**Background**

A rental firm lends small robots to workshops that assemble, pack and test light goods. Each rental lasts weeks. The units are carried between sites, set up by people new to robots, run into things and pulled by their cables. The firm wants a four-axis SCARA robot arm for table mounting, with its controller built in. It will take 500 a year.

**Goals**

- Reach 600 mm; payload up to 5 kg.
- Shoulder travel of at least ±110° and elbow travel of at least ±125°, in any combination; vertical stroke of at least 180 mm.
- Tool speed of 5.5 m/s with both arm joints turning, and 1 m/s vertically.
- Half a turn of a tool of 0.01 kg m² within 0.2 s.
- Repeatability ±0.03 mm.
- After a full-speed run into an end of travel, only a cheap part may need renewing, with hand tools.
- Any cable that can be grabbed withstands a 100 N pull.

**Constraints**

- Mass 23 kg, so that one person can carry it.
- Base with electronics within 210 x 480 mm; nothing higher than 740 mm above the table.
- Existing tables: four M8 threads, 155 x 214 mm apart.
- Tools to ISO 9409-1-31.5-4-M5. Near the tool: three 4 mm air lines, a 15-pole signal socket and a camera mount.
- 230 V single phase, 1,100 W.
- Two-channel stop to ISO 10218-1; a raised load must hold without power.
- Dusty indoor workshops, 5 to 40 °C.
- Selling price up to 7,000 euros.

The maker builds automation equipment. It has machining, sheet-metal, painting and electronics assembly, and buys from foundries, forges, moulders, extruders, gear cutters, spring makers and stockists.

# The design

## What 5 kg at 600 mm asks of the joints

The payload alone gives the shoulder 5 x 0.6² = 1.8 kg m². With the arms I estimate 4.2 kg m² at the shoulder and 0.6 at the elbow, both still to be tested. Lifting 5 kg and a 0.6 kg shaft takes 5.6 x 9.81 = 55 N.

## Where the heavy things go

| Question | Chosen | Rejected, and why |
|---|---|---|
| Electronics | Upright box behind the column, 122 x 181 x 323 mm | A tray under the base: the same 7.1 litres over the full 210 x 480 mm is 71 mm high. The 672 mm robot becomes 743 mm, and the column stands on a hollow box |
| Elbow motor | On the outer arm, over its reducer | In the column with a long belt: saves 0.9 x 0.37² = 0.12 kg m², 3% of the shoulder's load, and adds belt stretch |
| Lift and roll | One 16 mm ball screw spline shaft with two driven nuts | Separate screw and spline: a carriage and a second guided shaft to keep aligned |
| Arm cables | Outside conduit with two swivels | Through the shoulder: the harness needs a 31 mm bore, the reducer's hub has 20 mm |
| Outer arm | Sand casting | Milled from solid: a 132 x 345 x 51 mm billet weighs 6.3 kg, mostly chips |

The box stands higher than the outer arm's underside. Past 110° of shoulder travel the controller therefore keeps the elbow under 100° on the same side.

## Four axes, four drives

Strain wave reducers with crossed roller bearings suit both arm joints: they have almost no backlash and carry the arm themselves. At 5,000 rpm, 80:1 gives 375°/s and 50:1 gives 600°/s. Stretched out, the tool then moves at 6.54 x 0.6 + 10.47 x 0.23 = 6.3 m/s. A 120:1 shoulder would give 5.0 m/s, too slow.

| Axis | Drive | Needs | Rated / peak |
|---|---|---|---|
| Shoulder | 400 W, 80:1 | 4.2 x 6.54 / 0.25 s = 110 N m, and some for its own rotor | 63 / 137 N m |
| Elbow | 200 W, 50:1 | 0.6 x 10.47 / 0.15 s = 42 N m, and some for its own rotor | 22 / 56 N m |
| Lift | 100 W, belt 24:28, 16 mm lead | 55 N to hold | 125 / 370 N |
| Roll | 100 W, belts 18:80 and 16:48 | quick half turns | 4 / 12 N m |

At rest the loaded arm tilts the shoulder bearing with about 75 N m, an estimate; a lift at peak force adds (370 - 55) x 0.6 = 189 N m. The supplier's rating must cover both. Peak shoulder torque loads each table screw with 137 / (4 x 0.132) = 259 N.

Roll needs two belt stages. A single 4.4:1 stage would leave the motor turning 0.01 / 4.4² = 5.2 x 10⁻⁴ kg m², over 100 times its own rotor. At 13.3:1 it is about 12 times. The second belt pulls 12 / 0.0382 = 314 N at peak, so it is 20 mm wide.

Both nuts act on one shaft, so the lift nut must turn along with the roll. At 1 m/s it needs 3,750 rpm, and 333 more at 2,000°/s of roll. The motor gives it 4,286.

Lift and roll each have a brake. Without the roll brake, a loaded shaft would screw itself down through the held lift nut. The load puts 55 x 0.016 / 2π = 0.14 N m on that nut; its brake holds 0.37.

## A thin shaft, 274 mm out

At the bottom of the stroke the tool face hangs 274 mm below the spline nut. Peak shoulder acceleration puts about 100 N on a 5 kg load there and bends the shaft by 1.3 mm, or more if the load's centre hangs lower. Raised, the overhang is 75 mm and the bending 0.03 mm. Heavy loads therefore travel raised.

## Ends of travel that may be hit

Software will not stop every crash. At full speed the loaded arm brings about 90 J to the shoulder's stop, and the motor's rotor with its wave generator up to about 20 J more. Its stop is a soft steel pin, 22 mm across, with a urethane ring that meets the top plate's flank at 125.8°. The pin yields at 235 x (22³/6) / 25 = 16.7 kN; over 7 mm, for which its hole leaves room, that takes 117 J. A drive that still pushes over the 7° this takes adds up to 137 x 0.122 = 17 J, so 127 J may arrive. The ring, friction and steel that is stronger than its minimum must supply the other 10 J, which has to be worked out, or the pin must grow. A 20 mm pin would leave them 39 J. The thicker pin loads its insert and the reducer's bearing a third harder; a crash test must show that both survive. The reducer's teeth stop the rotor and carry the drive's push, together about 137 + (16,700 x 0.061 - 137) x 20 / 110 = 297 N m, and more if the pin's steel is stronger; the supplier's momentary limit must cover this. After a crash the pin unscrews from below.

The elbow has a 12 mm pin in a groove under the outer arm. It takes about 25 J at minimum yield against an estimated 33 J and the motor's share, so hardening and the ring must supply the rest. Renewing it means lifting off the outer arm. This pin must still grow, but only below the groove, whose walls are thin already; the size has to be worked out with the motor's share, and with the 10 mm tip, which carries the same force.

## Materials and processes at 500 a year

The price aim rules out die-casting tools. Long shapes become extrusions and flat ones sheet or plate.

| Pieces | Material | Process, and what it asks |
|---|---|---|
| Column, inner arm, box body | aluminium 6063-T6 | extruded, sawn, milled; constant sections |
| Foot, top plate, deck, lift plate, arm inserts, end caps, mains lead clamp | aluminium 6061-T6 | milled from plate in few set-ups |
| Reducer and motor flanges, nut housing, pulleys, conduit discs, shaft boss | aluminium 6061-T6 | turned; pilots bored in one chucking |
| Outer arm | aluminium A356 | sand cast; 2° draft, 5 mm walls, machining stock |
| Lids, panel, upright, mounting and roof plates | aluminium 5052-H32 | laser cut, lids bent |
| Roof legs; motor plates, stop bridge | DC01; S235 | laser cut, legs bent, zinc plated |
| Stop pins | mild steel S235 | turned; must bend, not snap |
| Tool flange, clamp cap, stop collar, pinion shaft | steel C45 | turned or milled |
| Hood, rear cover | ABS | injection moulded; 3 mm walls, 2.3° draft |
| Axis caps | acetal | turned, with snap fingers |

Hood and rear cover are the exception that gets moulds. The tower rises 379 mm from a base 132 mm wide, and a sheet formed that deep would thin badly.

The inner arm is 135 x 50 mm. Picking up 5 kg bends it by about 0.03 mm at the elbow, an estimate that leaves out its openings. An extrusion may be twisted, so the seats for both joint inserts are cut in one set-up, which makes the axes parallel.

## Power, stop circuit and heat

A bought 48 V supply feeds four drive boards on a plate along the box's side wall. A stop goes through a two-channel safety relay to two contactors in series and to the brakes. Braking energy goes to a 2.7 ohm resistor, 54² / 2.7 = 1,080 W at its peak. It lies in the foot, where foot and table take its heat. The box's fan blows out at the top of the rear panel. Open vents would let it draw in the workshop's dust, so three filter mats lie behind them; a vacuum cleaner clears them through the slots. Servos, reducers, shaft set, belts, bearings, supplies, relay, filter mats and conduit fittings are bought.

## A harness that gets pulled

The conduit's fittings are screwed into aluminium discs on the column's top plate and on the roof plate, not into the plastic hood. Both fittings swivel, so the conduit only bends. A grip holds the cables at the column. In the arm they hang in two slack loops of 48 mm radius, then pass through clamps. The three air tubes run straight to the roof plate.

Nothing latches the mains plug, so a clamp on the rear panel holds its 7 mm lead, with a bow of lead left between plug and clamp. Against 100 N, at a friction of 0.3 on both sides, the lead needs 100 / (2 x 0.3) = 167 N of squeeze. The clamp's two M3 screws can give 2 x 0.2 / (0.2 x 0.003) = 667 N when tightened to 0.2 N m.

## Assembly and service

1. Join column, foot and resistor; lower in the top plate with the shoulder drive.
2. Fit and fill the box.
3. Put inserts and stop pins into the inner arm and bolt it on.
4. Build nuts, belts and small motors on the deck, outside the arm; run the shaft in from below.
5. Join deck, elbow drive and outer arm; bolt it to the inner arm.
6. Fit collar, tool flange, roof, harness and hood.

The hood lifts off and the rear cover slides back, with the conduit in place. A key restores the shoulder's zero and a pin the elbow's.

## Check against the brief

| Target | Verdict |
|---|---|
| Reach 600 mm | Met: 370 + 230 |
| Payload 5 kg | To be tested: with 0.94 kg m² for its rotor, the shoulder's start takes 5.14 x 6.54 / 0.25 = 134 of 137 N m, on estimates, so inertias must be measured or starts slowed; bearings and the lowered shaft are to be confirmed |
| ±110°, ±125°, 180 mm | Met: ±125°, ±140°, 200 mm; combined limit only past 110°; at 110° and 125° the arm's nose clears the box by 348 - 188 - 54 - 61 = 45 mm |
| 5.5 m/s; 1 m/s | Met by calculation: 6.3 m/s; 1.1 m/s, or 1.05 m/s during the fastest roll |
| Half turn in 0.2 s | Met by calculation: 3.14 / 34.9 + 34.9 x 0.012 / 12 = 0.12 s, with an estimated 0.002 kg m² for rotor and wheels |
| ±0.03 mm | To be tested |
| Crash damage | Missed at the elbow: its pin takes 25 J at minimum yield, against 33 J and the motor's share. Not shown at the shoulder: its pin takes 117 J against up to 127 J with the drive pushing, and a test must show that insert, bearing and reducer teeth survive |
| 100 N cable pull | To be tested: the conduit, and the mains lead in its clamp, whose screws can squeeze it with 667 N where 167 N are needed; also the leads of M12 and D-sub plugs, whose grips must be rated for it |
| 23 kg | Missed: about 26 kg estimated |
| 210 x 480 mm; 740 mm | Met: 185 x 435 mm without plugs; 672 mm |
| Table, tool, air, signals, camera | Met: holes 155 x 214 mm apart; four M5 on 31.5 mm; three 4 mm air fittings and a 15-pole socket on the roof, within 150 mm of the tool axis; nose pad with four M4 |
| 230 V, 1,100 W | To be tested: the supplies can deliver 1,060 W, so the average must stay lower; the draw with losses has to be worked out, and the buyer asked whether peaks of 2,400 W are allowed |
| Stop to ISO 10218-1 | To be tested; the circuit's performance level has to be worked out |
| Load holds without power | Met: lift brake 0.37 and roll brake 0.32 x 13.3 = 4.3, against 0.14 N m |
| Dust, 5 to 40 °C | To be tested: reducers are sealed and filter mats cover the box's air inlets, but the fan's outlet is open; through the mats the fan must still cool the box at 40 °C |
| 7,000 euros | Not costed; served by extrusions, sand casting, laser-cut sheet and one motor flange for both arm joints |

The excess mass is the price of built-in electronics and solid joint inserts. About 3 kg must come off, by pockets and thinner walls in foot, column, box, arms and plates, and in the inserts away from their stop pins; what each saves, and costs in stiffness, has to be worked out. Shoulder and elbow have no holding brakes, so nothing locks them when power is off. A loose arm can trap fingers or tip the robot over, so a removable bracket must lock it folded until the foot is screwed down. Its fixing points have to be worked out, and a folded pose in which the unscrewed robot doesn't tip over by itself.

The model that follows doesn't have the thicker elbow pin, the lighter parts or the bracket yet. Its release waits for all three.

design.py (build123d, millimetres) builds the pieces and their assembly, and ends with product, the parts list, where each made piece names the folder of its shop programs. Its other words: bodies: what moves as one, the first standing still; joins: how the copies of a body hold; joints: a tree, each at 0 in the pose drawn; flexible: thin and springy; stops: copies that meet at the end of a range; couples: gears, screws, belts and cables; cables: drawn only; order: each copy with the way it comes from, and how far; show: about six seconds of the product at work; stands: false if it is held, hung or bolted down; mounted: what a wall, door or bench holds; yearly: how many are made in a year; spec: the ratings, loads, sizes and flows of such a product; drives: what moves each axis; tools: tool points with their payload; unit: two parts of one bought reducer or screw; tolerances: datums, sizes and fits that matter, by piece. Part 1 of 4:

FILE: design.py
"""Four-axis SCARA robot, 600 mm reach, with its drives in a ribbed box behind the column."""

import math
from functools import cache
from types import SimpleNamespace as Sizes

from build123d import *


def sin(degrees):
    return math.sin(math.radians(degrees))


def cos(degrees):
    return math.cos(math.radians(degrees))


def tan(degrees):
    return math.tan(math.radians(degrees))


def bolt_circle(d, count, first=0, centre=(0, 0)):
    return [(centre[0] + d / 2 * cos(first + 360 * k / count), centre[1] + d / 2 * sin(first + 360 * k / count)) for k in range(count)]


def both_sides(*points):
    return [(side * x, y) for x, y in points for side in (1, -1)]


def corners(x, y, centre=(0, 0)):
    return [(centre[0] + u, centre[1] + v) for u, v in both_sides((x, -y), (x, y))]


def shifted(points, by):
    return [(x + by[0], y + by[1]) for x, y in points]


def pitch_d(pulley):
    return pulley.teeth * pulley.belt.pitch / math.pi


def tip_d(pulley):
    return pitch_d(pulley) - 2 * pulley.belt.cord


def groove_circle(pulley):
    return tip_d(pulley) - 2 * pulley.belt.depth + pulley.belt.groove


def belt_reach(start, x, length, a, b):
    """The place at x, behind start, where a belt of this length is taut."""
    free = length - math.pi * (pitch_d(a) + pitch_d(b)) / 2
    span = (free + math.sqrt(free**2 - 2 * (pitch_d(a) - pitch_d(b)) ** 2)) / 4
    return (x, start[1] + math.sqrt(span**2 - (x - start[0]) ** 2))


# Screws and fits
PITCH = {3: 0.5, 4: 0.7, 5: 0.8, 6: 1, 8: 1.25}
CLEAR = {3: 3.4, 4: 4.5, 5: 5.5, 6: 6.6, 8: 9}
COUNTERBORE = {3: 6.5, 4: 8, 5: 9.5, 6: 11, 8: 14}
CAP_HEAD = {3: 5.5, 4: 7, 5: 8.5, 6: 10, 8: 13}
BUTTON_HEAD = {3: 5.7, 4: 7.6, 5: 9.5, 6: 10.5}
HEX_KEY = {3: 2.5, 4: 3, 5: 4, 6: 5, 8: 6}
SUNK_HEAD = 2.24  # ISO 10642 head, times the thread
CLINCH_HOLE, CLINCH_BODY = {3: 4.2, 4: 5.4, 5: 6.4}, {3: (6.3, 1.5), 4: (7.9, 2), 5: (8.7, 2)}
FIT = 0.04  # play of a spigot in its bore
PILOT_FIT = 0.01  # play of the pilots that centre a motor on its reducer
LEAD_IN, SEAT_LEAD_IN = 0.5, 0.4

# Axes
LINK1, LINK2 = 370, 230
J1_RANGE, J2_RANGE, J4_RANGE = 125, 140, 360  # with J1 past 110, the controller keeps J2 under 100 on the same side, clear of the drive box
STROKE, OVERTRAVEL, UPPER_STOP = 200, 3, 4  # the shaft stands 4 below its upper stop, and each stop lies 3 outside the stroke
LOWER_STOP = UPPER_STOP - STROKE - 2 * OVERTRAVEL
LEAD = 16

# Zero references: a key for J1, a pin for J2 and for the gauge that sets J4; J3's is its upper stop
ZERO_KEY, ZERO_KEY_X, ZERO_KEY_Y, ZERO_KEY_RUN = (5, 1.5), -17, -55, 40
ZERO_PIN, ZERO_ACCESS, J2_ZERO_ANGLE, J4_ZERO = 5, 8, 115, (0, 42 - LINK2)

# Foot and column
FOOT_W, FOOT_FRONT, FOOT_BACK, FOOT_T, FOOT_R = 185, -74, 170, 15, 8
FOOT_HOLES = both_sides((FOOT_W / 2 - 15, FOOT_FRONT + 15), (FOOT_W / 2 - 15, FOOT_BACK - 15))
FOOT_SINK, COLUMN_SINK = 5, 7
FOOT_POCKET, FOOT_POCKET_Y, FOOT_POCKET_H = (84, 195), 55, 10
RESISTOR = Sizes(size=(30, 95, 22), at=(-22, 97), holes=[(0, -38), (0, 38)])  # it lies on the pocket's floor, so that foot and table take its heat
COLUMN_R, COLUMN_FLAT, COLUMN_W, COLUMN_BACK, COLUMN_H = 71, -68, 120, 165, 165
COLUMN_WALL, COLUMN_BACK_WALL, PORT_R = 4, 7, 6.5
COLUMN_BOLTS = both_sides((36, -51), (51.5, 50), (52, 154))
COLUMN_THREAD = 14
DOWEL_D, DOWEL_IN, DOWELS = 4, 8, both_sides((54, 100))
CABLE_WINDOW, CABLE_WINDOW_Z, WINDOW_R = (54, 70), 80, 8  # from the column into the box
TOP_T, TOP_BOSS, TOP_PLAY, TOP_THREAD, TOP_DOWEL = 6, 10, 0.4, 11, 4
TOP_Z = FOOT_T + COLUMN_H
RISER_Y, CABLE_HOLE = 130, 34

# Drive box
BOX_W, BOX_L, BOX_H = 122, 181, 323
BOX_INSIDE, BOX_FRONT, LIP_T, LIP_OPENING = 114, 5, 5, 84
RIB_FROM, RIB_PITCH, RIB_GAP, RIB_H, RIBS = 24, 4.5, 4, 0.5, 35
BOX_LINES = (4, 9)
GUIDE, GUIDE_SLOT, PLATE_CLAMPS = (2.8, 4), 3.6, both_sides((55.3, 60), (55.3, 260))  # slots and set screws for the two mounting plates
BOX_PAD, BOX_PAD_X, BOX_EARTH_AT = (14, 7), 38, (0, 28)  # ribs under the front wall's screws
NOTCHES, NOTCH_W, NOTCH_H, NOTCH_DEEP, LID_SCREW = (33, 100.5, 168), 7.5, 11, 1, 6.5
BOX_BOLTS = both_sides((36, 20), (36, 80), (36, 135))
SERVICE_WINDOW, SERVICE_WINDOW_Z = (56, 100), 255
UPRIGHT_T, UPRIGHT_R, UPRIGHT_WASHER = 5, 5, (6.4, 12, 1.6)
UPRIGHT_FOOT, UPRIGHT_TOP = COLUMN_H + TOP_T, BOX_H - 3
UPRIGHT_BOLTS = both_sides((40, 236), (40, 287))
LID_T, LID_BEND, LID_FLANGE, LID_PLAY, LID_TAB = 1.5, 1.5, 11.5, 0.5, 106
PLATE_T = 3
PLATE_W = BOX_L - BOX_FRONT - LIP_T - 2 * LID_PLAY
PLATE_LOW, PLATE_HIGH = LID_FLANGE, BOX_H - LID_FLANGE - LID_PLAY

# Inside the box
BOARD_T, TERMINAL_H = 1.6, 14.8
DRIVE_BOARD, DRIVE_HOLES, DRIVE_GAP = (130, 68), corners(61, 30), 3
DRIVES_AT = [(8, 53 + 72 * k) for k in range(4)]
DRIVE_PAD, DRIVE_PAD_AT = (56, 26, 3.5), (16, 0)  # squeezed into the 3 mm gap
DRIVE_PLUG = Sizes(bus=(59, 14), motor=(13.4, -26), encoder=(-28, -27), link_in=(-59, 11.5), link_out=(-59, -13))
CONTROL_PLUG = Sizes(supply=(-23.5, -49), dump=(15.6, -47.5), link=(33.5, 2), user=(33.5, 27), host=(33.5, -16.5), safety=(-33.5, 21), battery=(-33.5, -5), coils=(-22, 50), brake=(0, 50), fan=(17, 50))
PEG_D, MOTOR_PEGS, DUMP_PEGS = 3, both_sides((10.9, 3.2)), both_sides((8, 3.2))  # Molex Mega-Fit headers
CONTROL_BOARD, CONTROL_HOLES, CONTROL_AT, CONTROL_GAP = (80, 112), corners(36, 52), (0, 194), 7
BUS_SUPPLY = Sizes(size=(100, 230, 50), at=(-27, 190), holes=corners(35, 100))
LOGIC_SUPPLY = Sizes(size=(109, 52, 33), at=(-21, 43), holes=both_sides((45, 0)))
SAFETY_RELAY = Sizes(size=(18, 90, 63), at=(37, 262), holes=[(0, -38), (0, 38)])
CONTACTOR = Sizes(size=(34, 50, 44), holes=[(0, -18), (0, 18)])
SUPPLY_WINDOW = (50, 170)
CONTACTORS_AT = [(42, 103), (42, 165)]
SUPPLY_UNITS = [(BUS_SUPPLY, BUS_SUPPLY.at), (LOGIC_SUPPLY, LOGIC_SUPPLY.at), (SAFETY_RELAY, SAFETY_RELAY.at), *[(CONTACTOR, at) for at in CONTACTORS_AT]]
SUPPLY_BOLTS = [point for unit, at in SUPPLY_UNITS for point in shifted(unit.holes, at)]

# Rear panel, seen from behind
PANEL_T = 3
PANEL_BOLTS = both_sides(*[(46.5, 9 + 101.5 * k) for k in range(4)])
INLET = Sizes(body=(28, 48, 42), flange=(32, 64), at=(24, 44), holes=[(0, -28), (0, 28)])  # IEC 60320 C14
BATTERY = Sizes(body=(58, 32, 32), flange=(78, 36), at=(0, 117), holes=both_sides((34, 0)))
DSUB = Sizes(body=(27, 10, 10), flange=(40, 13), holes=both_sides((16.65, 0)))  # DA-15
JACK_POST = Sizes(flats=4.75, high=4.8, thread=2.85, stud=6)  # 4-40 UNC for the plug's screws
DSUB_AT, EARTH_AT = (-16, 42), (-30, 12)
LEAD_CLAMP = Sizes(size=(18, 12, 8), groove=(7, 4.5), at=(50.75, 44), holes=both_sides((6, 0)))  # for the 7 mm mains lead; its screws reach the box's lip
LEAD_CLAMP_BOLTS = shifted(LEAD_CLAMP.holes, LEAD_CLAMP.at)
AIR = Sizes(d=10, pitch=1, flats=12, nut=3, behind=8, spacing=17)
M12_SOCKET = Sizes(d=16, pitch=1.5, flats=19, nut=3, behind=14, head=18, high=12)
BUTTON = Sizes(d=12, pitch=0.75, flats=14, nut=2, behind=14, head=14, high=3)
LAMP = Sizes(d=8, pitch=0.75, flats=12, nut=3, behind=14, head=11, high=3)
M8_SOCKET = Sizes(d=8, pitch=0.5, flats=12, nut=2, behind=14, head=11, high=6)
PANEL_AIR = [(AIR.spacing * k, 26) for k in (-2, -1, 0)]
PANEL_SOCKETS = [(26 * k, 87) for k in (1, 0, -1)]
FAN, FAN_T, FAN_AT, FAN_HOLES = 60, 15, (0, 286), corners(25, 25)
VENT_W, VENT_L = 4, 34
VENTS = [(-18, 55 + 7 * k) for k in range(3)] + both_sides(*[(19, 150 + 7 * k) for k in range(3)])
FILTER, FILTERS_AT = (37, 22, 3), [(-18, 62), *both_sides((19, 157))]  # a mat behind each group of vents
GRILLE = [(7 * k, 2 * math.sqrt(28**2 - (7 * k) ** 2) // 1) for k in range(-3, 4)]
CUT_PLAY = 0.6

# Servo motors, 60 and 40 mm frames
FRAME60 = Sizes(side=60, flange=8, pilot=50, pilot_h=3, circle=70, screw=5, shaft=14, out=30, journal=17, rotor=30, ends=18, encoder=28)
FRAME40 = Sizes(side=40, flange=6, pilot=30, pilot_h=2.5, circle=46, screw=4, shaft=8, out=25, journal=8, rotor=20, ends=12, encoder=24)
J1_MOTOR_L, J2_MOTOR_L, SMALL_MOTOR_L, BRAKE_L = 85, 65, 54, 31
SHOULDER, KEY, KEY_AT = 4, (5, 5, 16), 17  # DIN 6885 key
SHAFT_FLAT, MOTOR_FLAT_L = 0.5, 21
SOCKET = (12, 7, 14)

# Strain wave reducers with crossed roller bearings
SIZE25 = Sizes(flange=107, housing=86, length=23, pilot=67, circle=96, cup=63, race=64, output=56, hub=15, bore=20, seal=22, bolts=42, screw=8, thread=14, ring=110, ratio=80)
SIZE20 = Sizes(flange=93, housing=72, length=18, pilot=56, circle=82, cup=51, race=52, output=46, hub=12, bore=14, seal=16, bolts=32, screw=6, thread=10, ring=95, ratio=50)
SPLINE_T, PILOT_H, OUTPUT_H, OUTPUT_SEAT, WAVE_L = 10, 4, 3, 2.5, 29
RING_T, RING_SINK, NEST_D, NEST_CIRCLE = 11, 5.5, 63, 82
MOTOR_FLANGE_D, MOTOR_FLANGE_T, MOTOR_THREAD = 93, 13, 9.3
CORD, GLAND_W, GLAND_H = 1.5, 2.1, 1.15  # O-rings and their steps
END_WASHER = (26, 4)

# Inner arm
ARM_W, ARM_H, ARM_CROWN, ARM_DROP, ARM_R = 135, 50, 104, 2.5, 7
ARM_Z = TOP_Z + TOP_T + 3
ARM_BACK, ARM_FRONT = 58.5, -LINK1 - 49.5
ARM_WALL, ARM_ROOM, ARM_WEB, ARM_SIDE = 5, 96, 2.5, 3
ARM_GROOVES, ARM_GROOVE = (21, 25, 29), (0.8, 1.2)
END_CAP_T, END_CAP_EDGE, LUG, LUG_X, LUG_SCREW = 2.5, 0.8, (7, 10, 12), 56.5, 7
CAP_D, CAP_T, ACCESS_D = 76, 1.5, 66
FINGER_T, FINGER_L, FINGER_GAP, FINGER_ANGLE = 1.1, 8, 8, 16  # four snap fingers
PRY_NOTCH, PRY_ANGLE = (8, 0.8), 115  # under the cap's rim, beside a finger
# Both inserts lie on seats that a disc cutter takes out of the extrusion's floor and roof in one set-up, which makes J1 and J2 parallel
ARM_SEAT, SEAT_W, SEAT_PLAY, SEAT_CUT_H = 4.5, 95, 0.5, 6
J1_SEAT, J2_SEAT = Sizes(cutter=80, neck=20, opening=SIZE25.housing + 2), Sizes(cutter=63, neck=13, opening=ACCESS_D)
INSERT_T, INSERT_RELIEF, INSERT_BLEND = 20, 1.5, 7
J1_INSERT = Sizes(seat=J1_SEAT, end=52, tongue=(50, -115, 24.5), bolts=both_sides((38, 38), (38, -38), (30, -55)), dowels=[(0, -62), (24, 46)])
J2_INSERT = Sizes(seat=J2_SEAT, end=-44, tongue=(60, 70, 7), bolts=both_sides((35, -35), (35, 35)), dowels=both_sides((41, 18)))
# J1's stop is a soft steel pin, which is renewed after a crash. Its tyre meets the top plate's flank at 125.8 degrees; the pin then bends at 17 to 24 kN
# for 7 mm, which takes 117 to 168 J, tyre and friction aside, before the arm reaches the riser at 135 degrees. With 5 kg at full speed the arm has 90 J, and its motor up to 20 J
J1_STOP, STOP_ROOM, STOP_ROOT, STOP_TOWER, STOP_H = (0, -90), 33.5, 25, 38, 9
STOP_PIN = Sizes(d=22, collar=(30, 3), thread=24, pitch=1.5, length=17, relief=(21.7, 3), key=4, key_holes=both_sides((6, 0)))
STOP_TYRE, TYRE_STRETCH, STOP_LIP = (26, 7), 0.4, (23, 1.5)
# J2's stop is a soft steel pin like J1's, and is renewed after a crash. It stands in the elbow insert, and its tyre runs in a groove under the outer arm's tail
J2_STOP_R, J2_OVERTRAVEL, ELBOW_ROOM, ELBOW_ROOT = 53.5, 2, 22, 8
ELBOW_PIN = Sizes(d=12, collar=(20, 2), thread=16, pitch=1.5, length=INSERT_T - ELBOW_ROOT, relief=(13.7, 3), key=2.5, key_holes=both_sides((2.5, 0)))
ELBOW_TYRE, ELBOW_TYRE_SEAT, ELBOW_LIP, ELBOW_PIN_END = (14, 5), 10, 11, -ELBOW_ROOT - ARM_SEAT - STOP_H
STOP_GROOVE_W, STOP_GROOVE_H = 15, 7

# Outer arm, from the elbow axis and the top of the casting
TAIL_R, NOSE_R, FLANK_START = 66, 48.5, 32
TUB_H, TUB_DRAFT, TUB_EDGE = 51, 2, 6
TUB_WALL, SEAT_T, SEAT_D, SEAT_PAD, BOSS_R = 5, 11, 97, 68, 6
CAST_STOCK, CAST_R, BOSS_BLEND = 2.5, 2, 3.8
GATE_RELIEF, GATE_RELIEF_H = 12, 0.8  # in the rim, under the gate marks of hood and rear cover
DECK_Z = ARM_Z + ARM_H + 3 + TUB_H
TOOL_AT = (0, -LINK2)
PAD_W, PAD_H, PAD_FACE, PAD_R, PAD_EDGE = 40, 33, 49.5, 3, 1.5
PAD_PITCH, PAD_ROWS = 13, (-9.5, -25.5)
PAD_BOLTS, PAD_PINS = both_sides(*[(PAD_PITCH, z) for z in PAD_ROWS]), [(0, z) for z in PAD_ROWS]
PAD_THREAD, PAD_PIN_IN = 4.5, 3  # all six holes are blind
BELLY_D, BELLY_HUB, BELLY_RIM, BELLY_H, BELLY_PILOT, BELLY_CIRCLE, BELLY_SEAT = 68, 27, 4, 8, 40, 52, 2.5
BELLY_RIB, BELLY_RIB_R = 4, 3.5
WIPER = (22, 4)
DECK_T, DECK_INSET, DECK_BACK, DECK_NOTCH, DECK_CORNER = 8, 4, -38, (4, -110), (-48, -56)
DECK_BOLTS = [*both_sides((46, -185)), (52, -142), (-54, -113), (-55, -68)]
DECK_DOWELS = [(49, -165), (-55, -92)]
BELT_GAUGES, GAUGE_D = [(20, -185), (-42, -120)], 10  # each roll belt is plucked through a hole for its tension
POSTS, POST_L = [(33, -130), (-12, -120)], 60
LIFT_T, LIFT_Z = 6, DECK_T + POST_L
ENCODER_SOCKET_AT, LIFT_EAR, KEY_ACCESS = (41, -39), (33, 48.5, -31), 8

# Ball screw spline, 16 mm
SHAFT_D, SHAFT_BORE, SHAFT_L, END_FLAT = 16, 11, 420, (1, 21)
NUT_D, NUT_FLANGE, NUT_FLANGE_T, NUT_BODY, NUT_CIRCLE, NUT_OUT = 48, 64, 6, 15, 56, 10
SCREW_NUT = Sizes(d=32, length=40, circle=25)
SPLINE_NUT = Sizes(d=36, length=50, circle=30)
HOUSING_D, HOUSING_THREAD = 68, 10
BRIDGE_D, BRIDGE_BORE, BRIDGE_ARM, BRIDGE_T, BRIDGE_SPACER = 44, 18, 12, 5, (4.3, 7, 30)
BRIDGE_Z = NUT_FLANGE_T + BRIDGE_SPACER[2]

# Toothed belts and pulleys, HTD
HTD5 = Sizes(pitch=5, cord=0.57, groove=3.2, depth=2.2, tip=0.5, back=1.7)
HTD3 = Sizes(pitch=3, cord=0.38, groove=1.9, depth=1.25, tip=0.3, back=1.2)
LIFT_DRIVER = Sizes(belt=HTD5, teeth=24, width=12)
SCREW_PULLEY = Sizes(belt=HTD5, teeth=28, width=12, hub=37, pilot=9, recess=33.5, sunk=3)
ROLL_DRIVER = Sizes(belt=HTD3, teeth=18, width=11)
IDLER_WHEEL = Sizes(belt=HTD3, teeth=80, width=11, hub=23, holes=bolt_circle(48, 6, 30), hole=16)
PINION = Sizes(belt=HTD5, teeth=16, width=21, flange=(30, 3), bevel=0.5)
SPLINE_PULLEY = Sizes(belt=HTD5, teeth=48, width=21, hub=42, pilot=3, recess=62, sunk=14)
PULLEY_HUB, DRIVER_HUB = 6, (20, 8)
LIFT_BELT, FAST_BELT, SLOW_BELT = (425, 10), (312, 9), (330, 20)
LIFT_MOTOR_AT = belt_reach(TOOL_AT, 27, LIFT_BELT[0], SCREW_PULLEY, LIFT_DRIVER)
IDLER_AT = belt_reach(TOOL_AT, -12, SLOW_BELT[0], SPLINE_PULLEY, PINION)
ROLL_MOTOR_AT = belt_reach(IDLER_AT, -26, FAST_BELT[0], IDLER_WHEEL, ROLL_DRIVER)
LIFT_LEVEL, BELT_LEVEL = [NUT_FLANGE_T + NUT_OUT + PULLEY_HUB - pulley.pilot for pulley in (SCREW_PULLEY, SPLINE_PULLEY)]  # from a nut's seat to its pulley's teeth
WHEEL_RISE, ROLL_SINK = 7, 2  # the idler wheel stands clear over the second belt, and J4's motor plate is sunk into the deck: its belt runs 17.5 from the motor's flange
MOTOR_PLATE, MOTOR_PLATE_T, MOTOR_SLOTS, SLOT_TRAVEL = (44, 72), 5, corners(15, 28), 3
MOTOR_WINDOW, IDLER_WINDOW, ROLL_WINDOW = (42, 46), 25, 26
BEARING_6001 = Sizes(bore=12, d=28, width=8, ring=17.1)
CARRIER_BASE, CARRIER_T, CARRIER_D, CARRIER_H, CARRIER_BORE, CARRIER_SLOTS = (62, 38), 6, 36, 31, 28, corners(24.5, 11)
PINION_THREAD, IDLER_SCREW_Z, CLIP_GROOVE = 12, 22, (11.5, 1.1)  # DIN 471 12 x 1

# Tool flange, ISO 9409-1-31.5-4-M5, and stop collar
FLANGE_D, FLANGE_T, FLANGE_HUB, FLANGE_H, FLANGE_Z = 40, 10, 32, 27, 202
FLANGE_PILOT, FLANGE_PILOT_H, FLANGE_CIRCLE, FLANGE_THREAD, FLANGE_PIN, SHAFT_SEAT = 20, 4, 31.5, 6, 5, 6
CLAMP_H, CLAMP_GAP, CLAMP_X, CLAMP_SEAT, CLAMP_NECK = 11, 1, 12, 7, 16.4
COLLAR_D, COLLAR_H, COLLAR_SLIT, COLLAR_SCREW, COLLAR_SEAT, BUFFER_T = 40, 14, 1.5, 13, 5, 4

# Hood
HOOD_H, HOOD_DRAFT, HOOD_WALL, ROOF_R = 150, 2.3, 3, 4
STEP, BAND_H, BAND_SLOPE, BAND_NOSE_Z, BAND_TAIL_Z, BAND_LEAN = 3.5, 35, 32, 74, 123, 6
TOWER_TOP, TOWER_SLOPE, TOWER_EDGE = 357, 31, 2.5
SPINE_Y, SPINE_BACK, SPINE_R, SPINE_FOOT, SPINE_TOP, SPINE_BLEND, LEDGE_H = 6, 57, 30, 163, 336, 8, 15
CORNER_R = HOOD_WALL / 2  # in the corners between the hood's walls
SEAM_Y, SEAM_GAP = -14, 0.4
SEAM_DRAFT = 0.7  # the seam leans
HOOD_SCREW_Y, HOOD_SCREW_Z, FLANK_HOLE, ROOF_HOLE, HOOD_PLAY = 11, 20, 6, 5, 0.5
HOOD_ROOF_BOLTS, TAIL_ROOF_BOLTS = both_sides((43, -38), (36, -118)), both_sides((42, 10))
USER_WINDOW, USER_WINDOW_AT = (52, 68), (0, -81)
USER_AIR = [(AIR.spacing * k, -104) for k in (-1, 0, 1)]
USER_DSUB, BUTTON_AT, LAMP_AT = (0, -82), (-10, -60), (12, -60)
ROOF_PLATE_T, ROOF_PLATE_R, ROOF_PLATE_NOSE = 3, 51, (43, -128)
ROOF_PLATE_Z = HOOD_H - HOOD_WALL - ROOF_PLATE_T
ARM_EARTH_AT = (36, -54)
LEG_T, LEG_BEND, LEG_W, LEG_FOOT_W, LEG_KNEE = 2, 1.5, 36, 60, 112
LEG_X = TAIL_R - HOOD_WALL - 0.1 - LEG_T / 2
LEG_LINE = [(49.5, LEG_T / 2), (LEG_X - LEG_T / 2 * tan(HOOD_DRAFT), LEG_T / 2), (LEG_X - LEG_KNEE * tan(HOOD_DRAFT), LEG_KNEE), (50.5, ROOF_PLATE_Z - LEG_T / 2), (35, ROOF_PLATE_Z - LEG_T / 2)]
LEG_WING, LEG_FOOT_HOLES, LEG_TOP_HOLES = 58.3, [(54, -24), (54, 24)], [(41, -6), (41, 6)]
LEG_BOLTS, ROOF_PLATE_BOLTS = both_sides(*shifted(LEG_FOOT_HOLES, (0, SEAM_Y))), both_sides(*shifted(LEG_TOP_HOLES, (0, SEAM_Y)))

# Conduit and its fittings, M40 x 1.5
CONDUIT_D, FITTING_THREAD, FITTING_PITCH, FITTING_BORE = 38, 40, 1.5, 31
DISC_D, DISC_H, DISC_SPIGOT, DISC_CIRCLE, DISC_SINK = 77, 12.2, 70, 60, 5.5
DISC_BOLTS = bolt_circle(DISC_CIRCLE, 4, 45)
RISER_T, RISER_BOLTS = 11, both_sides((30, 4), (20, 21))
RISER_FLATS = [(180, 29.5), (45, 24), (-45, 24)]  # bearing from the front, and reach: they clear the upright plate, and the arm's flanks up to 135 degrees
RISER_FITTING, ELBOW_D, ELBOW_RISE, ELBOW_ANGLE, ELBOW_NUT = (48, 50), 43, 14, 45, (25, 59)
FITTING_NECK = 19  # above its neck the riser's fitting is a sleeve, which turns with the conduit's arch on a bead
ELBOW_SEAM, NUT_SLOT, NUT_SLOT_Z = 0.3, (1, 7), 48
NIPPLE_L, GRIP_L, GRIP_SQUEEZE = 16, 10, 0.8
LANES = Sizes(  # across, outward and diameter of each cable in the conduit
    j2_power=(4, -8, 6), j2_signal=(-4, -8, 5), j3_power=(10.5, 3, 5), j3_signal=(10.5, -3, 5), j4_power=(-10.5, 3, 5), j4_signal=(-10.5, -3, 5),
    j3_brake=(4.5, -1.5, 3.5), j4_brake=(-4.5, -1.5, 3.5), earth=(0, -2.5, 3), user=(0, 3, 4.5), button_red=(-6.2, 5.6, 1.5), button_black=(-3.7, 5.6, 1.5), lamp_red=(3.7, 5.6, 1.5), lamp_black=(6.2, 5.6, 1.5),
    air_1=(-5, 10.5, 4), air_2=(0, 10.5, 4), air_3=(5, 10.5, 4),
)
# The harness lies loose from the riser's grip, through conduit and swivel, to a clamp on each roof leg; half of it hangs in a slack loop at each side of J2's motor
FLEX_R, ELBOW_BEND = 48, 60
CLAMP = Sizes(bore=12, lining=2, width=9, sheet=1, reach=17)
KNEE_Z, LOOP_BACK, AIR_BEND = 124, 64, 24
SEATS = Sizes(  # the clamp of each lead, and its place there
    j2_power=(0, 2.1, 2.4), j3_power=(0, -3.7, 0.3), j3_signal=(0, 1.9, -3.1), j3_brake=(0, -2.3, -3.8), earth=(0, -2, 4.2), lamp_red=(0, -0.1, 5.4), lamp_black=(0, -4.1, 3.5),
    j2_signal=(1, 3.3, 1.8), j4_power=(1, -2.8, -2.6), j4_signal=(1, 2.2, -3.1), user=(1, -0.9, 3.9), j4_brake=(1, -4.3, 1.4), button_red=(1, -3.9, 3.9), button_black=(1, 2, 5.1),
)
CLAMP_STUD_Z, CLAMP_TILT = 50, 55  # the harness passes the clamp forward and down, at this angle from the plumb line

UP = (Align.CENTER, Align.CENTER, Align.MIN)
DOWN = (Align.CENTER, Align.CENTER, Align.MAX)
FLIP = Rot(0, 180, 0)


# Features


def above(points, z, frame=Location()):
    """Places on a face that looks up."""
    return [frame * Pos(x, y, z) for x, y in points]


def below(points, z, frame=Location()):
    """Places on a face that looks down."""
    return [frame * Pos(x, y, z) * FLIP for x, y in points]


def facing(points, direction):
    return [Location(Plane(point, z_dir=direction)) for point in points]


def drilled(places, d, depth):
    with Locations(*places):
        Cylinder(d / 2, depth, align=DOWN, mode=Mode.SUBTRACT)


def lead_in(places, d, size=LEAD_IN):
    """A chamfer at a bore's mouth."""
    with Locations(*places):
        Cone(d / 2, d / 2 + size, size, align=DOWN, mode=Mode.SUBTRACT)


def tapped(places, size, depth, run_out=3):
    """A blind thread, with its core hole some pitches deeper."""
    drilled(places, size, depth)
    drilled(places, size - PITCH[size], depth + run_out * PITCH[size])


def counterbored(places, size, through, sunk):
    drilled(places, CLEAR[size], through)
    drilled(places, COUNTERBORE[size], sunk)


def countersunk(places, size, through):
    drilled(places, CLEAR[size], through)
    with Locations(*places):
        Cone(size / 2, SUNK_HEAD * size / 2, (SUNK_HEAD - 1) * size / 2, align=DOWN, mode=Mode.SUBTRACT)


def half_section(points):
    """A turned profile from (diameter, z) corners."""
    with BuildSketch(Plane.XZ) as section:
        Polygon(*[(d / 2, z) for d, z in points], align=None)
    return section.sketch


def rounded(size, radius, at=(0, 0)):
    with BuildSketch() as sketch:
        with Locations(at):
            RectangleRounded(*size, radius)
    return sketch.sketch


def slot(width, travel, at):
    """A slot along y."""
    with BuildSketch() as sketch:
        with Locations(at):
            SlotCenterToCenter(travel, width, rotation=90)
    return sketch.sketch


def dowel_slot(dowels):
    """The second dowel's slot, which points at the first."""
    with BuildSketch() as sketch:
        SlotCenterPoint(dowels[1], Vector(dowels[1]) + (Vector(dowels[0]) - Vector(dowels[1])).normalized(), DOWEL_D + FIT)
    return sketch.sketch


def folded(line, thickness, bend):
    """The section of a bent sheet from its middle line."""
    with BuildSketch(Plane.XZ) as section:
        with BuildLine():
            FilletPolyline(*line, radius=bend + thickness / 2)
        trace(line_width=thickness)
    return section.sketch


def nearest(shapes, points):
    return [shapes.sort_by_distance(point)[0] for point in points]


# Base


RESISTOR_BOLTS = shifted(RESISTOR.holes, RESISTOR.at)


def foot_outline():
    return rounded((FOOT_W, FOOT_BACK - FOOT_FRONT), FOOT_R, (0, (FOOT_FRONT + FOOT_BACK) / 2))


def foot_pocket():
    return rounded(FOOT_POCKET, 12, (0, FOOT_POCKET_Y))


def make_foot():
    with BuildPart() as foot:
        extrude(foot_outline(), FOOT_T)
        extrude(Pos(0, 0, FOOT_T) * foot_pocket(), -FOOT_POCKET_H, mode=Mode.SUBTRACT)
        counterbored(above(FOOT_HOLES, FOOT_T), 8, FOOT_T, FOOT_SINK)
        counterbored(below(COLUMN_BOLTS, 0), 6, FOOT_T, COLUMN_SINK)
        countersunk(below(RESISTOR_BOLTS, 0), 3, FOOT_T - FOOT_POCKET_H)
        drilled(above(DOWELS[:1], FOOT_T), DOWEL_D, FOOT_T)
        extrude(Pos(0, 0, FOOT_T) * dowel_slot(DOWELS), -DOWEL_IN - 1, mode=Mode.SUBTRACT)
    return foot.part


def column_outline(wall=0, back=0):
    """Round front with a flat, straight flanks."""
    with BuildSketch() as outline:
        Circle(COLUMN_R - wall)
        Rectangle(COLUMN_W - 2 * wall, COLUMN_BACK - back, align=(Align.CENTER, Align.MIN))
        with Locations((0, COLUMN_FLAT + wall)):
            Rectangle(COLUMN_W, COLUMN_R, align=(Align.CENTER, Align.MAX), mode=Mode.SUBTRACT)
    return outline.sketch


def column_room():
    with BuildSketch() as room:
        add(column_outline(COLUMN_WALL, COLUMN_BACK_WALL))
        with Locations(*COLUMN_BOLTS):
            Circle(PORT_R, mode=Mode.SUBTRACT)
        with Locations(*DOWELS):
            Circle(DOWEL_D + 1, mode=Mode.SUBTRACT)
        fillet(room.vertices().filter_by(lambda v: v.Y < -40 and abs(v.X) > 31), 1)
    return room.sketch


def make_column():
    back = Plane((0, COLUMN_BACK, 0), (-1, 0, 0), (0, 1, 0))
    with BuildPart() as column:
        extrude(column_outline(), COLUMN_H)
        extrude(column_room(), COLUMN_H, mode=Mode.SUBTRACT)
        tapped(above(COLUMN_BOLTS, COLUMN_H) + below(COLUMN_BOLTS, 0), 6, COLUMN_THREAD)
        drilled(below(DOWELS, 0), DOWEL_D, DOWEL_IN + 2)
        drilled(above(DOWELS, COLUMN_H), DOWEL_D, 2 * DOWEL_IN - TOP_DOWEL + 2)
        extrude(back * rounded(CABLE_WINDOW, WINDOW_R, (0, CABLE_WINDOW_Z)), -COLUMN_BACK_WALL, mode=Mode.SUBTRACT)
        drilled(above(BOX_BOLTS, 0, back.location), 5, COLUMN_BACK_WALL)
    return column.part


def gear_bolts(gear):
    return bolt_circle(gear.circle, 8, 22.5)


def output_bolts(gear):
    return bolt_circle(gear.bolts, 8, 22.5)


def top_boss():
    """The spigot that enters the column, clocked by its screw ports."""
    with BuildSketch() as boss:
        Circle(COLUMN_R - COLUMN_WALL - TOP_PLAY)
        with Locations((0, COLUMN_FLAT + COLUMN_WALL + TOP_PLAY)):
            Rectangle(COLUMN_W, COLUMN_R, align=(Align.CENTER, Align.MAX), mode=Mode.SUBTRACT)
        with Locations(*COLUMN_BOLTS[:4]):
            Circle(PORT_R + TOP_PLAY, mode=Mode.SUBTRACT)
        fillet(boss.vertices().filter_by(lambda v: v.Y < -40 and abs(v.X) > 31), 1.5)
    return boss.sketch


def zero_keyway():
    """Cut in the top plate and under the inner arm; a key slides into both when J1 stands at zero."""
    return slot(ZERO_KEY[0], ZERO_KEY_RUN, (ZERO_KEY_X, ZERO_KEY_Y - ZERO_KEY_RUN / 2))


def make_top_plate():
    with BuildPart() as plate:
        extrude(column_outline(), TOP_T)
        extrude(top_boss(), -TOP_BOSS)
        drilled(above([(0, 0)], TOP_T), SIZE25.housing, TOP_T + TOP_BOSS)
        lead_in(below([(0, 0)], -TOP_BOSS), SIZE25.housing)
        drilled(above([(0, RISER_Y)], TOP_T), CABLE_HOLE, TOP_T)
        tapped(below(gear_bolts(SIZE25), -TOP_BOSS), 5, TOP_THREAD)
        countersunk(above(COLUMN_BOLTS, TOP_T), 6, TOP_T)
        drilled(above(shifted(RISER_BOLTS, (0, RISER_Y)), TOP_T), 4, TOP_T)
        drilled(below(DOWELS[1:], 0), DOWEL_D, TOP_T)
        extrude(dowel_slot(DOWELS[::-1]), TOP_DOWEL + 0.5, mode=Mode.SUBTRACT)
        extrude(Pos(0, 0, TOP_T) * zero_keyway(), -ZERO_KEY[1], mode=Mode.SUBTRACT)
    return plate.part


RISER_PROFILE = [(FITTING_THREAD, 0), (DISC_D, 0), (DISC_D, RISER_T - 1), (DISC_D - 2, RISER_T), (FITTING_THREAD, RISER_T)]


def make_riser_disc():
    with BuildPart() as disc:
        revolve(half_section(RISER_PROFILE), Axis.Z)
        for bearing, reach in RISER_FLATS:
            split(bisect_by=Plane.XZ.rotated((0, 0, bearing)).offset(reach), keep=Keep.BOTTOM)
        counterbored(above(RISER_BOLTS, RISER_T), 4, RISER_T, DISC_SINK)
    return disc.part


# Drive box


def box_section():
    with BuildSketch() as section:
        Rectangle(BOX_W, BOX_L, align=(Align.CENTER, Align.MIN))
        with Locations((0, BOX_FRONT)):
            Rectangle(BOX_INSIDE, BOX_L - BOX_FRONT - LIP_T, align=(Align.CENTER, Align.MIN), mode=Mode.SUBTRACT)
            Rectangle(LIP_OPENING, BOX_L, align=(Align.CENTER, Align.MIN), mode=Mode.SUBTRACT)
        with Locations(*both_sides((BOX_PAD_X, BOX_PAD[1] / 2))):
            Rectangle(*BOX_PAD)
        guide_x = BOX_INSIDE / 2 - GUIDE_SLOT - GUIDE[0] / 2
        with Locations(*both_sides((guide_x, BOX_FRONT + GUIDE[1] / 2), (guide_x, BOX_L - LIP_T - GUIDE[1] / 2))):
            Rectangle(*GUIDE)
        with Locations(*both_sides(*[(BOX_W / 2, y) for y in (*BOX_LINES, *(RIB_FROM + k * RIB_PITCH for k in range(RIBS)))])):
            Polygon((RIB_H, 0), (0, RIB_GAP / 2), (-RIB_H, 0), (0, -RIB_GAP / 2), align=None, mode=Mode.SUBTRACT)
    return section.sketch


def lid_screws(side, z):
    """Places on the notches of one side of the box."""
    return facing([(side * (BOX_W / 2 - NOTCH_DEEP), y, z) for y in NOTCHES], (side, 0, 0))


def make_box_body():
    front = Plane.XZ
    back = Plane((0, BOX_L, 0), (-1, 0, 0), (0, 1, 0))
    with BuildPart() as body:
        extrude(box_section(), BOX_H)
        for size, z in ((CABLE_WINDOW, CABLE_WINDOW_Z), (SERVICE_WINDOW, SERVICE_WINDOW_Z)):
            extrude(front * rounded(size, WINDOW_R, (0, z)), -BOX_FRONT, mode=Mode.SUBTRACT)
        drilled(above(BOX_BOLTS, 0, front.location), CLEAR[5], BOX_PAD[1])
        drilled(above(UPRIGHT_BOLTS, 0, front.location), 6, BOX_PAD[1])
        drilled(above([BOX_EARTH_AT], 0, front.location), 4, BOX_FRONT)
        drilled(above(PANEL_BOLTS, 0, back.location), 4, LIP_T)
        drilled(above(PLATE_CLAMPS, 0, back.location), 3, LIP_T)
        drilled(above(LEAD_CLAMP_BOLTS, 0, back.location), 3, LIP_T + 1)
        for side in (1, -1):
            with BuildSketch(Plane.YZ.offset(side * BOX_W / 2)):
                with Locations(*[(y, z) for y in NOTCHES for z in (0, BOX_H)]):
                    RectangleRounded(NOTCH_W, 2 * NOTCH_H, 2.5)
            extrude(amount=NOTCH_DEEP, both=True, mode=Mode.SUBTRACT)
            countersunk(lid_screws(side, LID_SCREW) + lid_screws(side, BOX_H - LID_SCREW), 3, (BOX_W - BOX_INSIDE) / 2 - NOTCH_DEEP)
    return body.part


def upright_face():
    with BuildSketch() as face:
        with Locations((0, UPRIGHT_FOOT)):
            Rectangle(COLUMN_W, UPRIGHT_TOP - UPRIGHT_FOOT, align=(Align.CENTER, Align.MIN))
        fillet(face.vertices().group_by(Axis.Y)[-1], UPRIGHT_R)
    return face.sketch


def make_upright():
    with BuildPart() as upright:
        extrude(upright_face(), UPRIGHT_T)
        drilled(above(UPRIGHT_BOLTS, UPRIGHT_T), CLEAR[6], UPRIGHT_T)
    return upright.part


LID_X = (BOX_INSIDE - LID_T - 0.1) / 2
LID_LINE = [(-LID_X, -LID_FLANGE), (-LID_X, LID_T / 2), (LID_X, LID_T / 2), (LID_X, -LID_FLANGE)]
LID_FROM = BOX_FRONT + LID_PLAY


def lid_holes(side, x):
    """Places on one flange of a lid, looking outward."""
    return facing([(side * x, y, -LID_SCREW) for y in NOTCHES], (side, 0, 0))


def make_lid():
    with BuildPart() as lid:
        extrude(Pos(0, LID_FROM) * folded(LID_LINE, LID_T, LID_BEND), PLATE_W, dir=(0, 1, 0))
        with Locations((0, LID_FROM, 0)):
            Box(LID_TAB, BOX_L - LID_FROM, LID_T, align=(Align.CENTER, Align.MIN, Align.MIN))
        drilled(lid_holes(1, LID_X + LID_T) + lid_holes(-1, LID_X + LID_T), CLINCH_HOLE[3], 2 * LID_T)
    return lid.part


def plate_outline():
    return rounded((PLATE_W, PLATE_HIGH - PLATE_LOW), 2, (0, (PLATE_LOW + PLATE_HIGH) / 2))


DRIVE_BOLTS = [point for at in DRIVES_AT for point in shifted(DRIVE_HOLES, at)]
CONTROL_BOLTS = shifted(CONTROL_HOLES, CONTROL_AT)


def make_drive_plate():
    with BuildPart() as plate:
        extrude(plate_outline(), PLATE_T)
        drilled(above(DRIVE_BOLTS, PLATE_T), CLINCH_HOLE[3], PLATE_T)
    return plate.part


def supply_plate_face():
    with BuildSketch() as face:
        add(plate_outline())
        add(rounded(SUPPLY_WINDOW, 10, BUS_SUPPLY.at), mode=Mode.SUBTRACT)
    return face.sketch


def make_supply_plate():
    with BuildPart() as plate:
        extrude(supply_plate_face(), PLATE_T)
        countersunk(below(SUPPLY_BOLTS, 0), 3, PLATE_T)
    return plate.part


def cut_out(unit, at):
    return rounded((unit.body[0] + CUT_PLAY, unit.body[1] + CUT_PLAY), 1, at)


PANEL_UNITS = [(INLET, INLET.at), (BATTERY, BATTERY.at), (DSUB, DSUB_AT)]
PANEL_UNIT_BOLTS = [point for unit, at in PANEL_UNITS for point in shifted(unit.holes, at)]
FAN_BOLTS = shifted(FAN_HOLES, FAN_AT)


def round_cut_outs(unit, points):
    with BuildSketch() as holes:
        with Locations(*points):
            Circle((unit.d + CUT_PLAY / 2) / 2)
    return holes.sketch


def panel_face():
    with BuildSketch() as face:
        add(rounded((COLUMN_W, BOX_H), 2, (0, BOX_H / 2)))
        for unit, at in PANEL_UNITS:
            add(cut_out(unit, at), mode=Mode.SUBTRACT)
        for unit, points in ((AIR, PANEL_AIR), (M12_SOCKET, PANEL_SOCKETS)):
            add(round_cut_outs(unit, points), mode=Mode.SUBTRACT)
        with Locations(*VENTS):
            SlotOverall(VENT_L, VENT_W, mode=Mode.SUBTRACT)
        for y, length in GRILLE:
            with Locations((FAN_AT[0], FAN_AT[1] + y)):
                SlotOverall(length, VENT_W, mode=Mode.SUBTRACT)
        with Locations(*PANEL_BOLTS):
            Circle(CLEAR[4] / 2, mode=Mode.SUBTRACT)
    return face.sketch


def make_rear_panel():
    with BuildPart() as panel:
        extrude(panel_face(), PANEL_T)
        drilled(above(CONTROL_BOLTS, PANEL_T), CLINCH_HOLE[3], PANEL_T)
        drilled(above(PANEL_UNIT_BOLTS + FAN_BOLTS, PANEL_T), 3, PANEL_T)
        drilled(above([EARTH_AT], PANEL_T), 4, PANEL_T)
        drilled(above(LEAD_CLAMP_BOLTS, PANEL_T), CLEAR[3], PANEL_T)
    return panel.part


def make_lead_clamp():
    """A bar that squeezes the mains lead onto the rear panel; its groove is flared where the lead enters and leaves."""
    (_, width, height), (wide, deep) = LEAD_CLAMP.size, LEAD_CLAMP.groove
    end = width / 2
    with BuildPart() as clamp:
        Box(*LEAD_CLAMP.size, align=UP)
        with BuildSketch(Plane.YZ):
            Polygon((-end, 0), (end, 0), (end, deep + 1), (end - 2, deep), (2 - end, deep), (-end, deep + 1), align=None)
        extrude(amount=wide / 2, both=True, mode=Mode.SUBTRACT)
        drilled(above(LEAD_CLAMP.holes, height), CLEAR[3], height)
    return clamp.part


def circuit_board(size, holes, pegs):
    with BuildPart() as board:
        extrude(rounded(size, 2), BOARD_T)
        drilled(above(holes, BOARD_T), 3.2, BOARD_T)
        drilled(above(pegs, BOARD_T), PEG_D, BOARD_T)
    return board.part


def make_drive_board():
    return circuit_board(DRIVE_BOARD, DRIVE_HOLES, shifted(MOTOR_PEGS, DRIVE_PLUG.motor))


def make_control_board():
    return circuit_board(CONTROL_BOARD, CONTROL_HOLES, shifted(DUMP_PEGS, CONTROL_PLUG.dump))


# Shoulder and elbow: two nesting flanges join motor and reducer

NEST_BOLTS = bolt_circle(NEST_CIRCLE, 4)
MOTOR_BOLTS = bolt_circle(FRAME60.circle, 4, 45)


def ring_profile(gear):
    seat = [(gear.pilot, PILOT_H + LEAD_IN), (NEST_D, PILOT_H + LEAD_IN)]
    return [
        (gear.pilot + 2 * GLAND_W, 0), (gear.ring - 1, 0), (gear.ring, LEAD_IN), (gear.ring, RING_T - LEAD_IN), (gear.ring - 1, RING_T),
        (NEST_D + 2 * GLAND_W, RING_T), (NEST_D + 2 * GLAND_W, RING_T - GLAND_H), (NEST_D + 0.6, RING_T - GLAND_H), (NEST_D, RING_T - GLAND_H - 0.3),
        *seat[::-1], (gear.pilot, GLAND_H + 0.3), (gear.pilot + 0.6, GLAND_H), (gear.pilot + 2 * GLAND_W, GLAND_H),
    ]


def reducer_flange(gear):
    with BuildPart() as flange:
        revolve(half_section(ring_profile(gear)), Axis.Z)
        counterbored(above(gear_bolts(gear), RING_T), 5, RING_T, RING_SINK)
        drilled(above(NEST_BOLTS, RING_T), 5, RING_T)
    return flange.part


def make_shoulder_flange():
    return reducer_flange(SIZE25)


def make_elbow_flange():
    return reducer_flange(SIZE20)


MOTOR_FLANGE_PROFILE = [
    (FRAME60.pilot, -PILOT_H), (NEST_D - 1, -PILOT_H), (NEST_D - PILOT_FIT, LEAD_IN - PILOT_H), (NEST_D - PILOT_FIT, 0), (MOTOR_FLANGE_D - 1, 0), (MOTOR_FLANGE_D, LEAD_IN),
    (MOTOR_FLANGE_D, MOTOR_FLANGE_T - LEAD_IN), (MOTOR_FLANGE_D - 1, MOTOR_FLANGE_T), (FRAME60.pilot + 2 * GLAND_W, MOTOR_FLANGE_T),
    (FRAME60.pilot + 2 * GLAND_W, MOTOR_FLANGE_T - GLAND_H), (FRAME60.pilot + 0.6, MOTOR_FLANGE_T - GLAND_H), (FRAME60.pilot, MOTOR_FLANGE_T - GLAND_H - 0.3),
]


def make_motor_flange():
    with BuildPart() as flange:
        revolve(half_section(MOTOR_FLANGE_PROFILE), Axis.Z)
        drilled(above(NEST_BOLTS, MOTOR_FLANGE_T), CLEAR[5], MOTOR_FLANGE_T)
        tapped(above(MOTOR_BOLTS, MOTOR_FLANGE_T), 5, MOTOR_THREAD, run_out=2)
    return flange.part


def make_end_washer():
    with BuildPart() as washer:
        Cylinder(END_WASHER[0] / 2, END_WASHER[1], align=UP)
        drilled(above([(0, 0)], END_WASHER[1]), CLEAR[5], END_WASHER[1])
    return washer.part


# Inner arm


def arm_outline():
    with BuildSketch() as outline:
        Polygon((-ARM_W / 2, 0), (ARM_W / 2, 0), (ARM_W / 2, ARM_H - ARM_DROP), (ARM_CROWN / 2, ARM_H), (-ARM_CROWN / 2, ARM_H), (-ARM_W / 2, ARM_H - ARM_DROP), align=None)
        fillet(outline.vertices().filter_by(lambda v: abs(v.X) > ARM_CROWN / 2 + 1), ARM_R)
    return outline.sketch


def arm_section():
    chamber = (ARM_W - ARM_ROOM) / 2 - ARM_WEB - ARM_SIDE
    with BuildSketch() as section:
        add(arm_outline())
        with Locations((0, ARM_H / 2)):
            RectangleRounded(ARM_ROOM, ARM_H - 2 * ARM_WALL, 2, mode=Mode.SUBTRACT)
        with Locations(*both_sides((ARM_ROOM / 2 + ARM_WEB + chamber / 2, ARM_WALL))):
            RectangleRounded(chamber, ARM_H - 2 * ARM_WALL - 2, 2, align=(Align.CENTER, Align.MIN), mode=Mode.SUBTRACT)
        with Locations(*both_sides(*[(ARM_W / 2, z) for z in ARM_GROOVES])):
            Rectangle(2 * ARM_GROOVE[0], ARM_GROOVE[1], mode=Mode.SUBTRACT)
    return section.sketch


ELBOW_AT = (0, -LINK1)
J2_STOP, J2_ZERO = (0, J2_STOP_R), bolt_circle(2 * J2_STOP_R, 1, J2_ZERO_ANGLE)[0]
INSERT_ZERO = (-J2_ZERO[0], J2_ZERO[1])  # the elbow insert lies upside down
ELBOW_DOWELS, ELBOW_ZERO, ELBOW_STOP = shifted(J2_INSERT.dowels, ELBOW_AT), shifted([J2_ZERO], ELBOW_AT), shifted([J2_STOP], ELBOW_AT)
CAP_BOLTS = both_sides((LUG_X, ARM_BACK - LUG_SCREW), (LUG_X, ARM_FRONT + LUG_SCREW))


def cutter_reach(seat):
    """Where the middle of a seat's cutter can go: its neck stays in the opening, its rim between the webs."""
    with BuildSketch() as reach:
        Circle((seat.opening - seat.neck) / 2 - SEAT_PLAY)
        Rectangle(SEAT_W - seat.cutter, seat.opening, mode=Mode.INTERSECT)
    return reach.sketch


def seat_outline(seat, inset=0):
    with BuildSketch() as outline:
        add(cutter_reach(seat))
        offset(amount=seat.cutter / 2 - inset)
    return outline.sketch


def make_inner_arm():
    with BuildPart() as arm:
        extrude(Plane.XZ.offset(-ARM_BACK) * arm_section(), ARM_BACK - ARM_FRONT)
        drilled(below([(0, 0)], 0), J1_SEAT.opening, ARM_WALL)
        drilled(above([ELBOW_AT], ARM_H), SIZE20.housing + 2, ARM_WALL)
        drilled(above([(0, 0)], ARM_H) + below([ELBOW_AT], 0), ACCESS_D, ARM_WALL)
        extrude(Pos(0, 0, ARM_SEAT) * seat_outline(J1_SEAT), SEAT_CUT_H, dir=(0, 0, 1), mode=Mode.SUBTRACT)
        extrude(Pos(*ELBOW_AT, ARM_H - ARM_SEAT) * seat_outline(J2_SEAT), SEAT_CUT_H, dir=(0, 0, -1), mode=Mode.SUBTRACT)
        countersunk(below(J1_INSERT.bolts, 0) + above(shifted(J2_INSERT.bolts, ELBOW_AT), ARM_H), 6, ARM_WALL)
        countersunk(below(CAP_BOLTS, 0), 3, ARM_WALL)
        drilled(below([J1_STOP], 0), STOP_ROOM, ARM_WALL)
        drilled(above(ELBOW_STOP, ARM_H), ELBOW_ROOM, ARM_WALL)
        drilled(below(J1_INSERT.dowels[:1], 0) + above(ELBOW_DOWELS[:1], ARM_H), DOWEL_D, ARM_WALL)
        extrude(dowel_slot(J1_INSERT.dowels), ARM_WALL, mode=Mode.SUBTRACT)
        extrude(Pos(0, 0, ARM_H) * dowel_slot(ELBOW_DOWELS), -ARM_WALL, mode=Mode.SUBTRACT)
        extrude(zero_keyway(), ZERO_KEY[1], mode=Mode.SUBTRACT)
        drilled(below(ELBOW_ZERO, 0), ZERO_ACCESS, ARM_H)
    return arm.part


def insert_pad(insert):
    """The face that lies on the arm's seat, cut off square towards the arm's end."""
    with BuildSketch() as pad:
        add(seat_outline(insert.seat, SEAT_PLAY))
        with Locations((0, insert.end)):
            Rectangle(2 * SEAT_W, SEAT_W, align=(Align.CENTER, Align.MIN if insert.end > 0 else Align.MAX), mode=Mode.SUBTRACT)
    return pad.sketch

def insert_outline(insert):
    """The pad, and a tongue for the stop, which stays clear of the raw wall."""
    width, tip, corner = insert.tongue
    with BuildSketch() as outline:
        add(insert_pad(insert))
        add(rounded((width, abs(tip)), corner, (0, tip / 2)))
        flanks = outline.vertices().filter_by(lambda v: abs(abs(v.X) - width / 2) < 0.01 and v.Y * tip > 0)
        fillet(flanks.sort_by_distance((0, 0, 0))[:2], INSERT_BLEND)
    return outline.sketch


def arm_insert(gear, insert):
    """A solid block inside the arm; its underside takes the reducer's output and closes its grease room."""
    with BuildPart() as block:
        extrude(insert_pad(insert), INSERT_RELIEF, dir=(0, 0, 1))
        extrude(Pos(0, 0, INSERT_RELIEF) * insert_outline(insert), INSERT_T - INSERT_RELIEF, dir=(0, 0, 1))
        drilled(below([(0, 0)], 0), gear.output, OUTPUT_SEAT)
        lead_in(below([(0, 0)], 0), gear.output, SEAT_LEAD_IN)
        drilled(below([(0, 0)], 0), gear.seal + 2 * CORD, OUTPUT_SEAT + GLAND_H)
        drilled(below(output_bolts(gear), 0), CLEAR[gear.screw], INSERT_T)
        drilled(below(insert.bolts, 0), 6, INSERT_T)
        drilled(below(insert.dowels, 0), DOWEL_D, INSERT_T)
    return block.part


def stop_tower():
    with BuildSketch() as tower:
        with Locations(J1_STOP):
            Circle(J1_INSERT.tongue[0] / 2 - 1)
    return tower.sketch


def make_shoulder_insert():
    with BuildPart() as insert:
        add(arm_insert(SIZE25, J1_INSERT))
        extrude(Pos(0, 0, INSERT_T) * stop_tower(), STOP_TOWER - INSERT_T)
        drilled(below([J1_STOP], 0), STOP_ROOM, STOP_ROOT - ARM_SEAT)
        drilled(below([J1_STOP], 0), STOP_PIN.thread, STOP_TOWER)
    return insert.part


def make_elbow_insert():
    with BuildPart() as insert:
        add(arm_insert(SIZE20, J2_INSERT))
        drilled(below([J2_STOP], 0), ELBOW_ROOM, ELBOW_ROOT)
        drilled(below([J2_STOP], 0), ELBOW_PIN.thread, INSERT_T)
        drilled(below([INSERT_ZERO], 0), ZERO_PIN, INSERT_T)
    return insert.part


def pin_root(pin):
    """A stop pin's collar bears on z = 0; the thread stands above it, and the neck that bends hangs below."""
    (collar, thick), (relief, run_out) = pin.collar, pin.relief
    return [
        (pin.d, -thick - 2), (pin.d + 4, -thick), (collar, -thick), (collar, 0),
        (relief, 0), (relief, run_out), (pin.thread, run_out), (pin.thread, pin.length - 1), (pin.thread - 2, pin.length), (0, pin.length),
    ]


def stop_pin_profile():
    end, (lip, lip_h) = -STOP_ROOT - STOP_H, STOP_LIP
    return [(0, end), (lip - 2, end), (lip, end + 1), (lip, end + lip_h), (STOP_PIN.d, end + lip_h), *pin_root(STOP_PIN)]


def make_stop_pin():
    with BuildPart() as pin:
        revolve(half_section(stop_pin_profile()), Axis.Z)
        drilled(below(STOP_PIN.key_holes, -STOP_ROOT - STOP_H), STOP_PIN.key, STOP_PIN.key)
    return pin.part


ELBOW_TYRE_Z = ELBOW_PIN_END + STOP_LIP[1]


def elbow_pin_profile():
    """The tyre is pushed over the lip at the tip, into a groove."""
    lip, seat, end, low, high = ELBOW_LIP, ELBOW_TYRE_SEAT, ELBOW_PIN_END, ELBOW_TYRE_Z, ELBOW_TYRE_Z + ELBOW_TYRE[1]
    return [(0, end), (lip - 1, end), (lip, end + LEAD_IN), (lip, low), (seat, low), (seat, high), (ELBOW_PIN.d, high), *pin_root(ELBOW_PIN)]


def make_elbow_stop_pin():
    with BuildPart() as pin:
        revolve(half_section(elbow_pin_profile()), Axis.Z)
        drilled(below(ELBOW_PIN.key_holes, ELBOW_PIN_END), ELBOW_PIN.key, ELBOW_PIN.key)
    return pin.part


LUGS = both_sides((LUG_X, ARM_WALL + LUG[1] / 2))


def make_end_cap():
    with BuildPart() as cap:
        extrude(arm_outline(), -END_CAP_T)
        chamfer(cap.edges().group_by(Axis.Z)[0], END_CAP_EDGE)
        with Locations(*LUGS):
            Box(*LUG, align=UP)
        drilled(facing([(x, ARM_WALL, LUG_SCREW) for x, _ in LUGS], (0, -1, 0)), 3, LUG[1])
    return cap.part


SKIRT, BARB = ACCESS_D - 0.2, ACCESS_D + 0.8
CAP_PROFILE = [
    (0, CAP_T), (0, 0), (SKIRT - 2 * FINGER_T, 0), (SKIRT - 2 * FINGER_T, -FINGER_L), (SKIRT - 0.6, -FINGER_L), (BARB, -ARM_WALL - 0.9), (BARB, -ARM_WALL - 0.5),
    (SKIRT, -ARM_WALL), (SKIRT, 0), (CAP_D, 0), (CAP_D, CAP_T - LEAD_IN), (CAP_D - 1, CAP_T),
]
FINGER_R = (SKIRT - FINGER_T) / 2
PRY_LINE = [bolt_circle(d, 1, PRY_ANGLE)[0] for d in (CAP_D + PRY_NOTCH[0] + 4, CAP_D)]


def make_axis_cap():
    with BuildPart() as cap:
        revolve(half_section(CAP_PROFILE), Axis.Z)
        with BuildSketch():
            for turn in range(0, 360, 90):
                SlotArc(Edge.make_circle(FINGER_R, start_angle=turn + FINGER_ANGLE, end_angle=turn + 90 - FINGER_ANGLE), FINGER_GAP)
        extrude(amount=FINGER_L, dir=(0, 0, -1), mode=Mode.SUBTRACT)
        drilled(below(PRY_LINE[1:], 0), *PRY_NOTCH)
    return cap.part


# Outer arm


def arm_plan(inset=0):
    """Round tail, long flank arcs, round nose."""
    rise, run = TAIL_R - NOSE_R, LINK2 - FLANK_START
    angle = math.degrees(2 * math.atan(rise / run))
    nose, tail = NOSE_R - inset, TAIL_R - inset
    x, y = nose * cos(angle), -LINK2 - nose * sin(angle)
    with BuildSketch() as plan:
        with BuildLine():
            ThreePointArc((tail, 0), (0, tail), (-tail, 0))
            ThreePointArc((-x, y), (0, -LINK2 - nose), (x, y))
            for side in (1, -1):
                Line((side * tail, 0), (side * tail, -FLANK_START))
                TangentArc((side * tail, -FLANK_START), (side * x, y), tangent=(0, -1))
        make_face()
    return plan.sketch.face()


SEAT_CAST = SEAT_T + CAST_STOCK
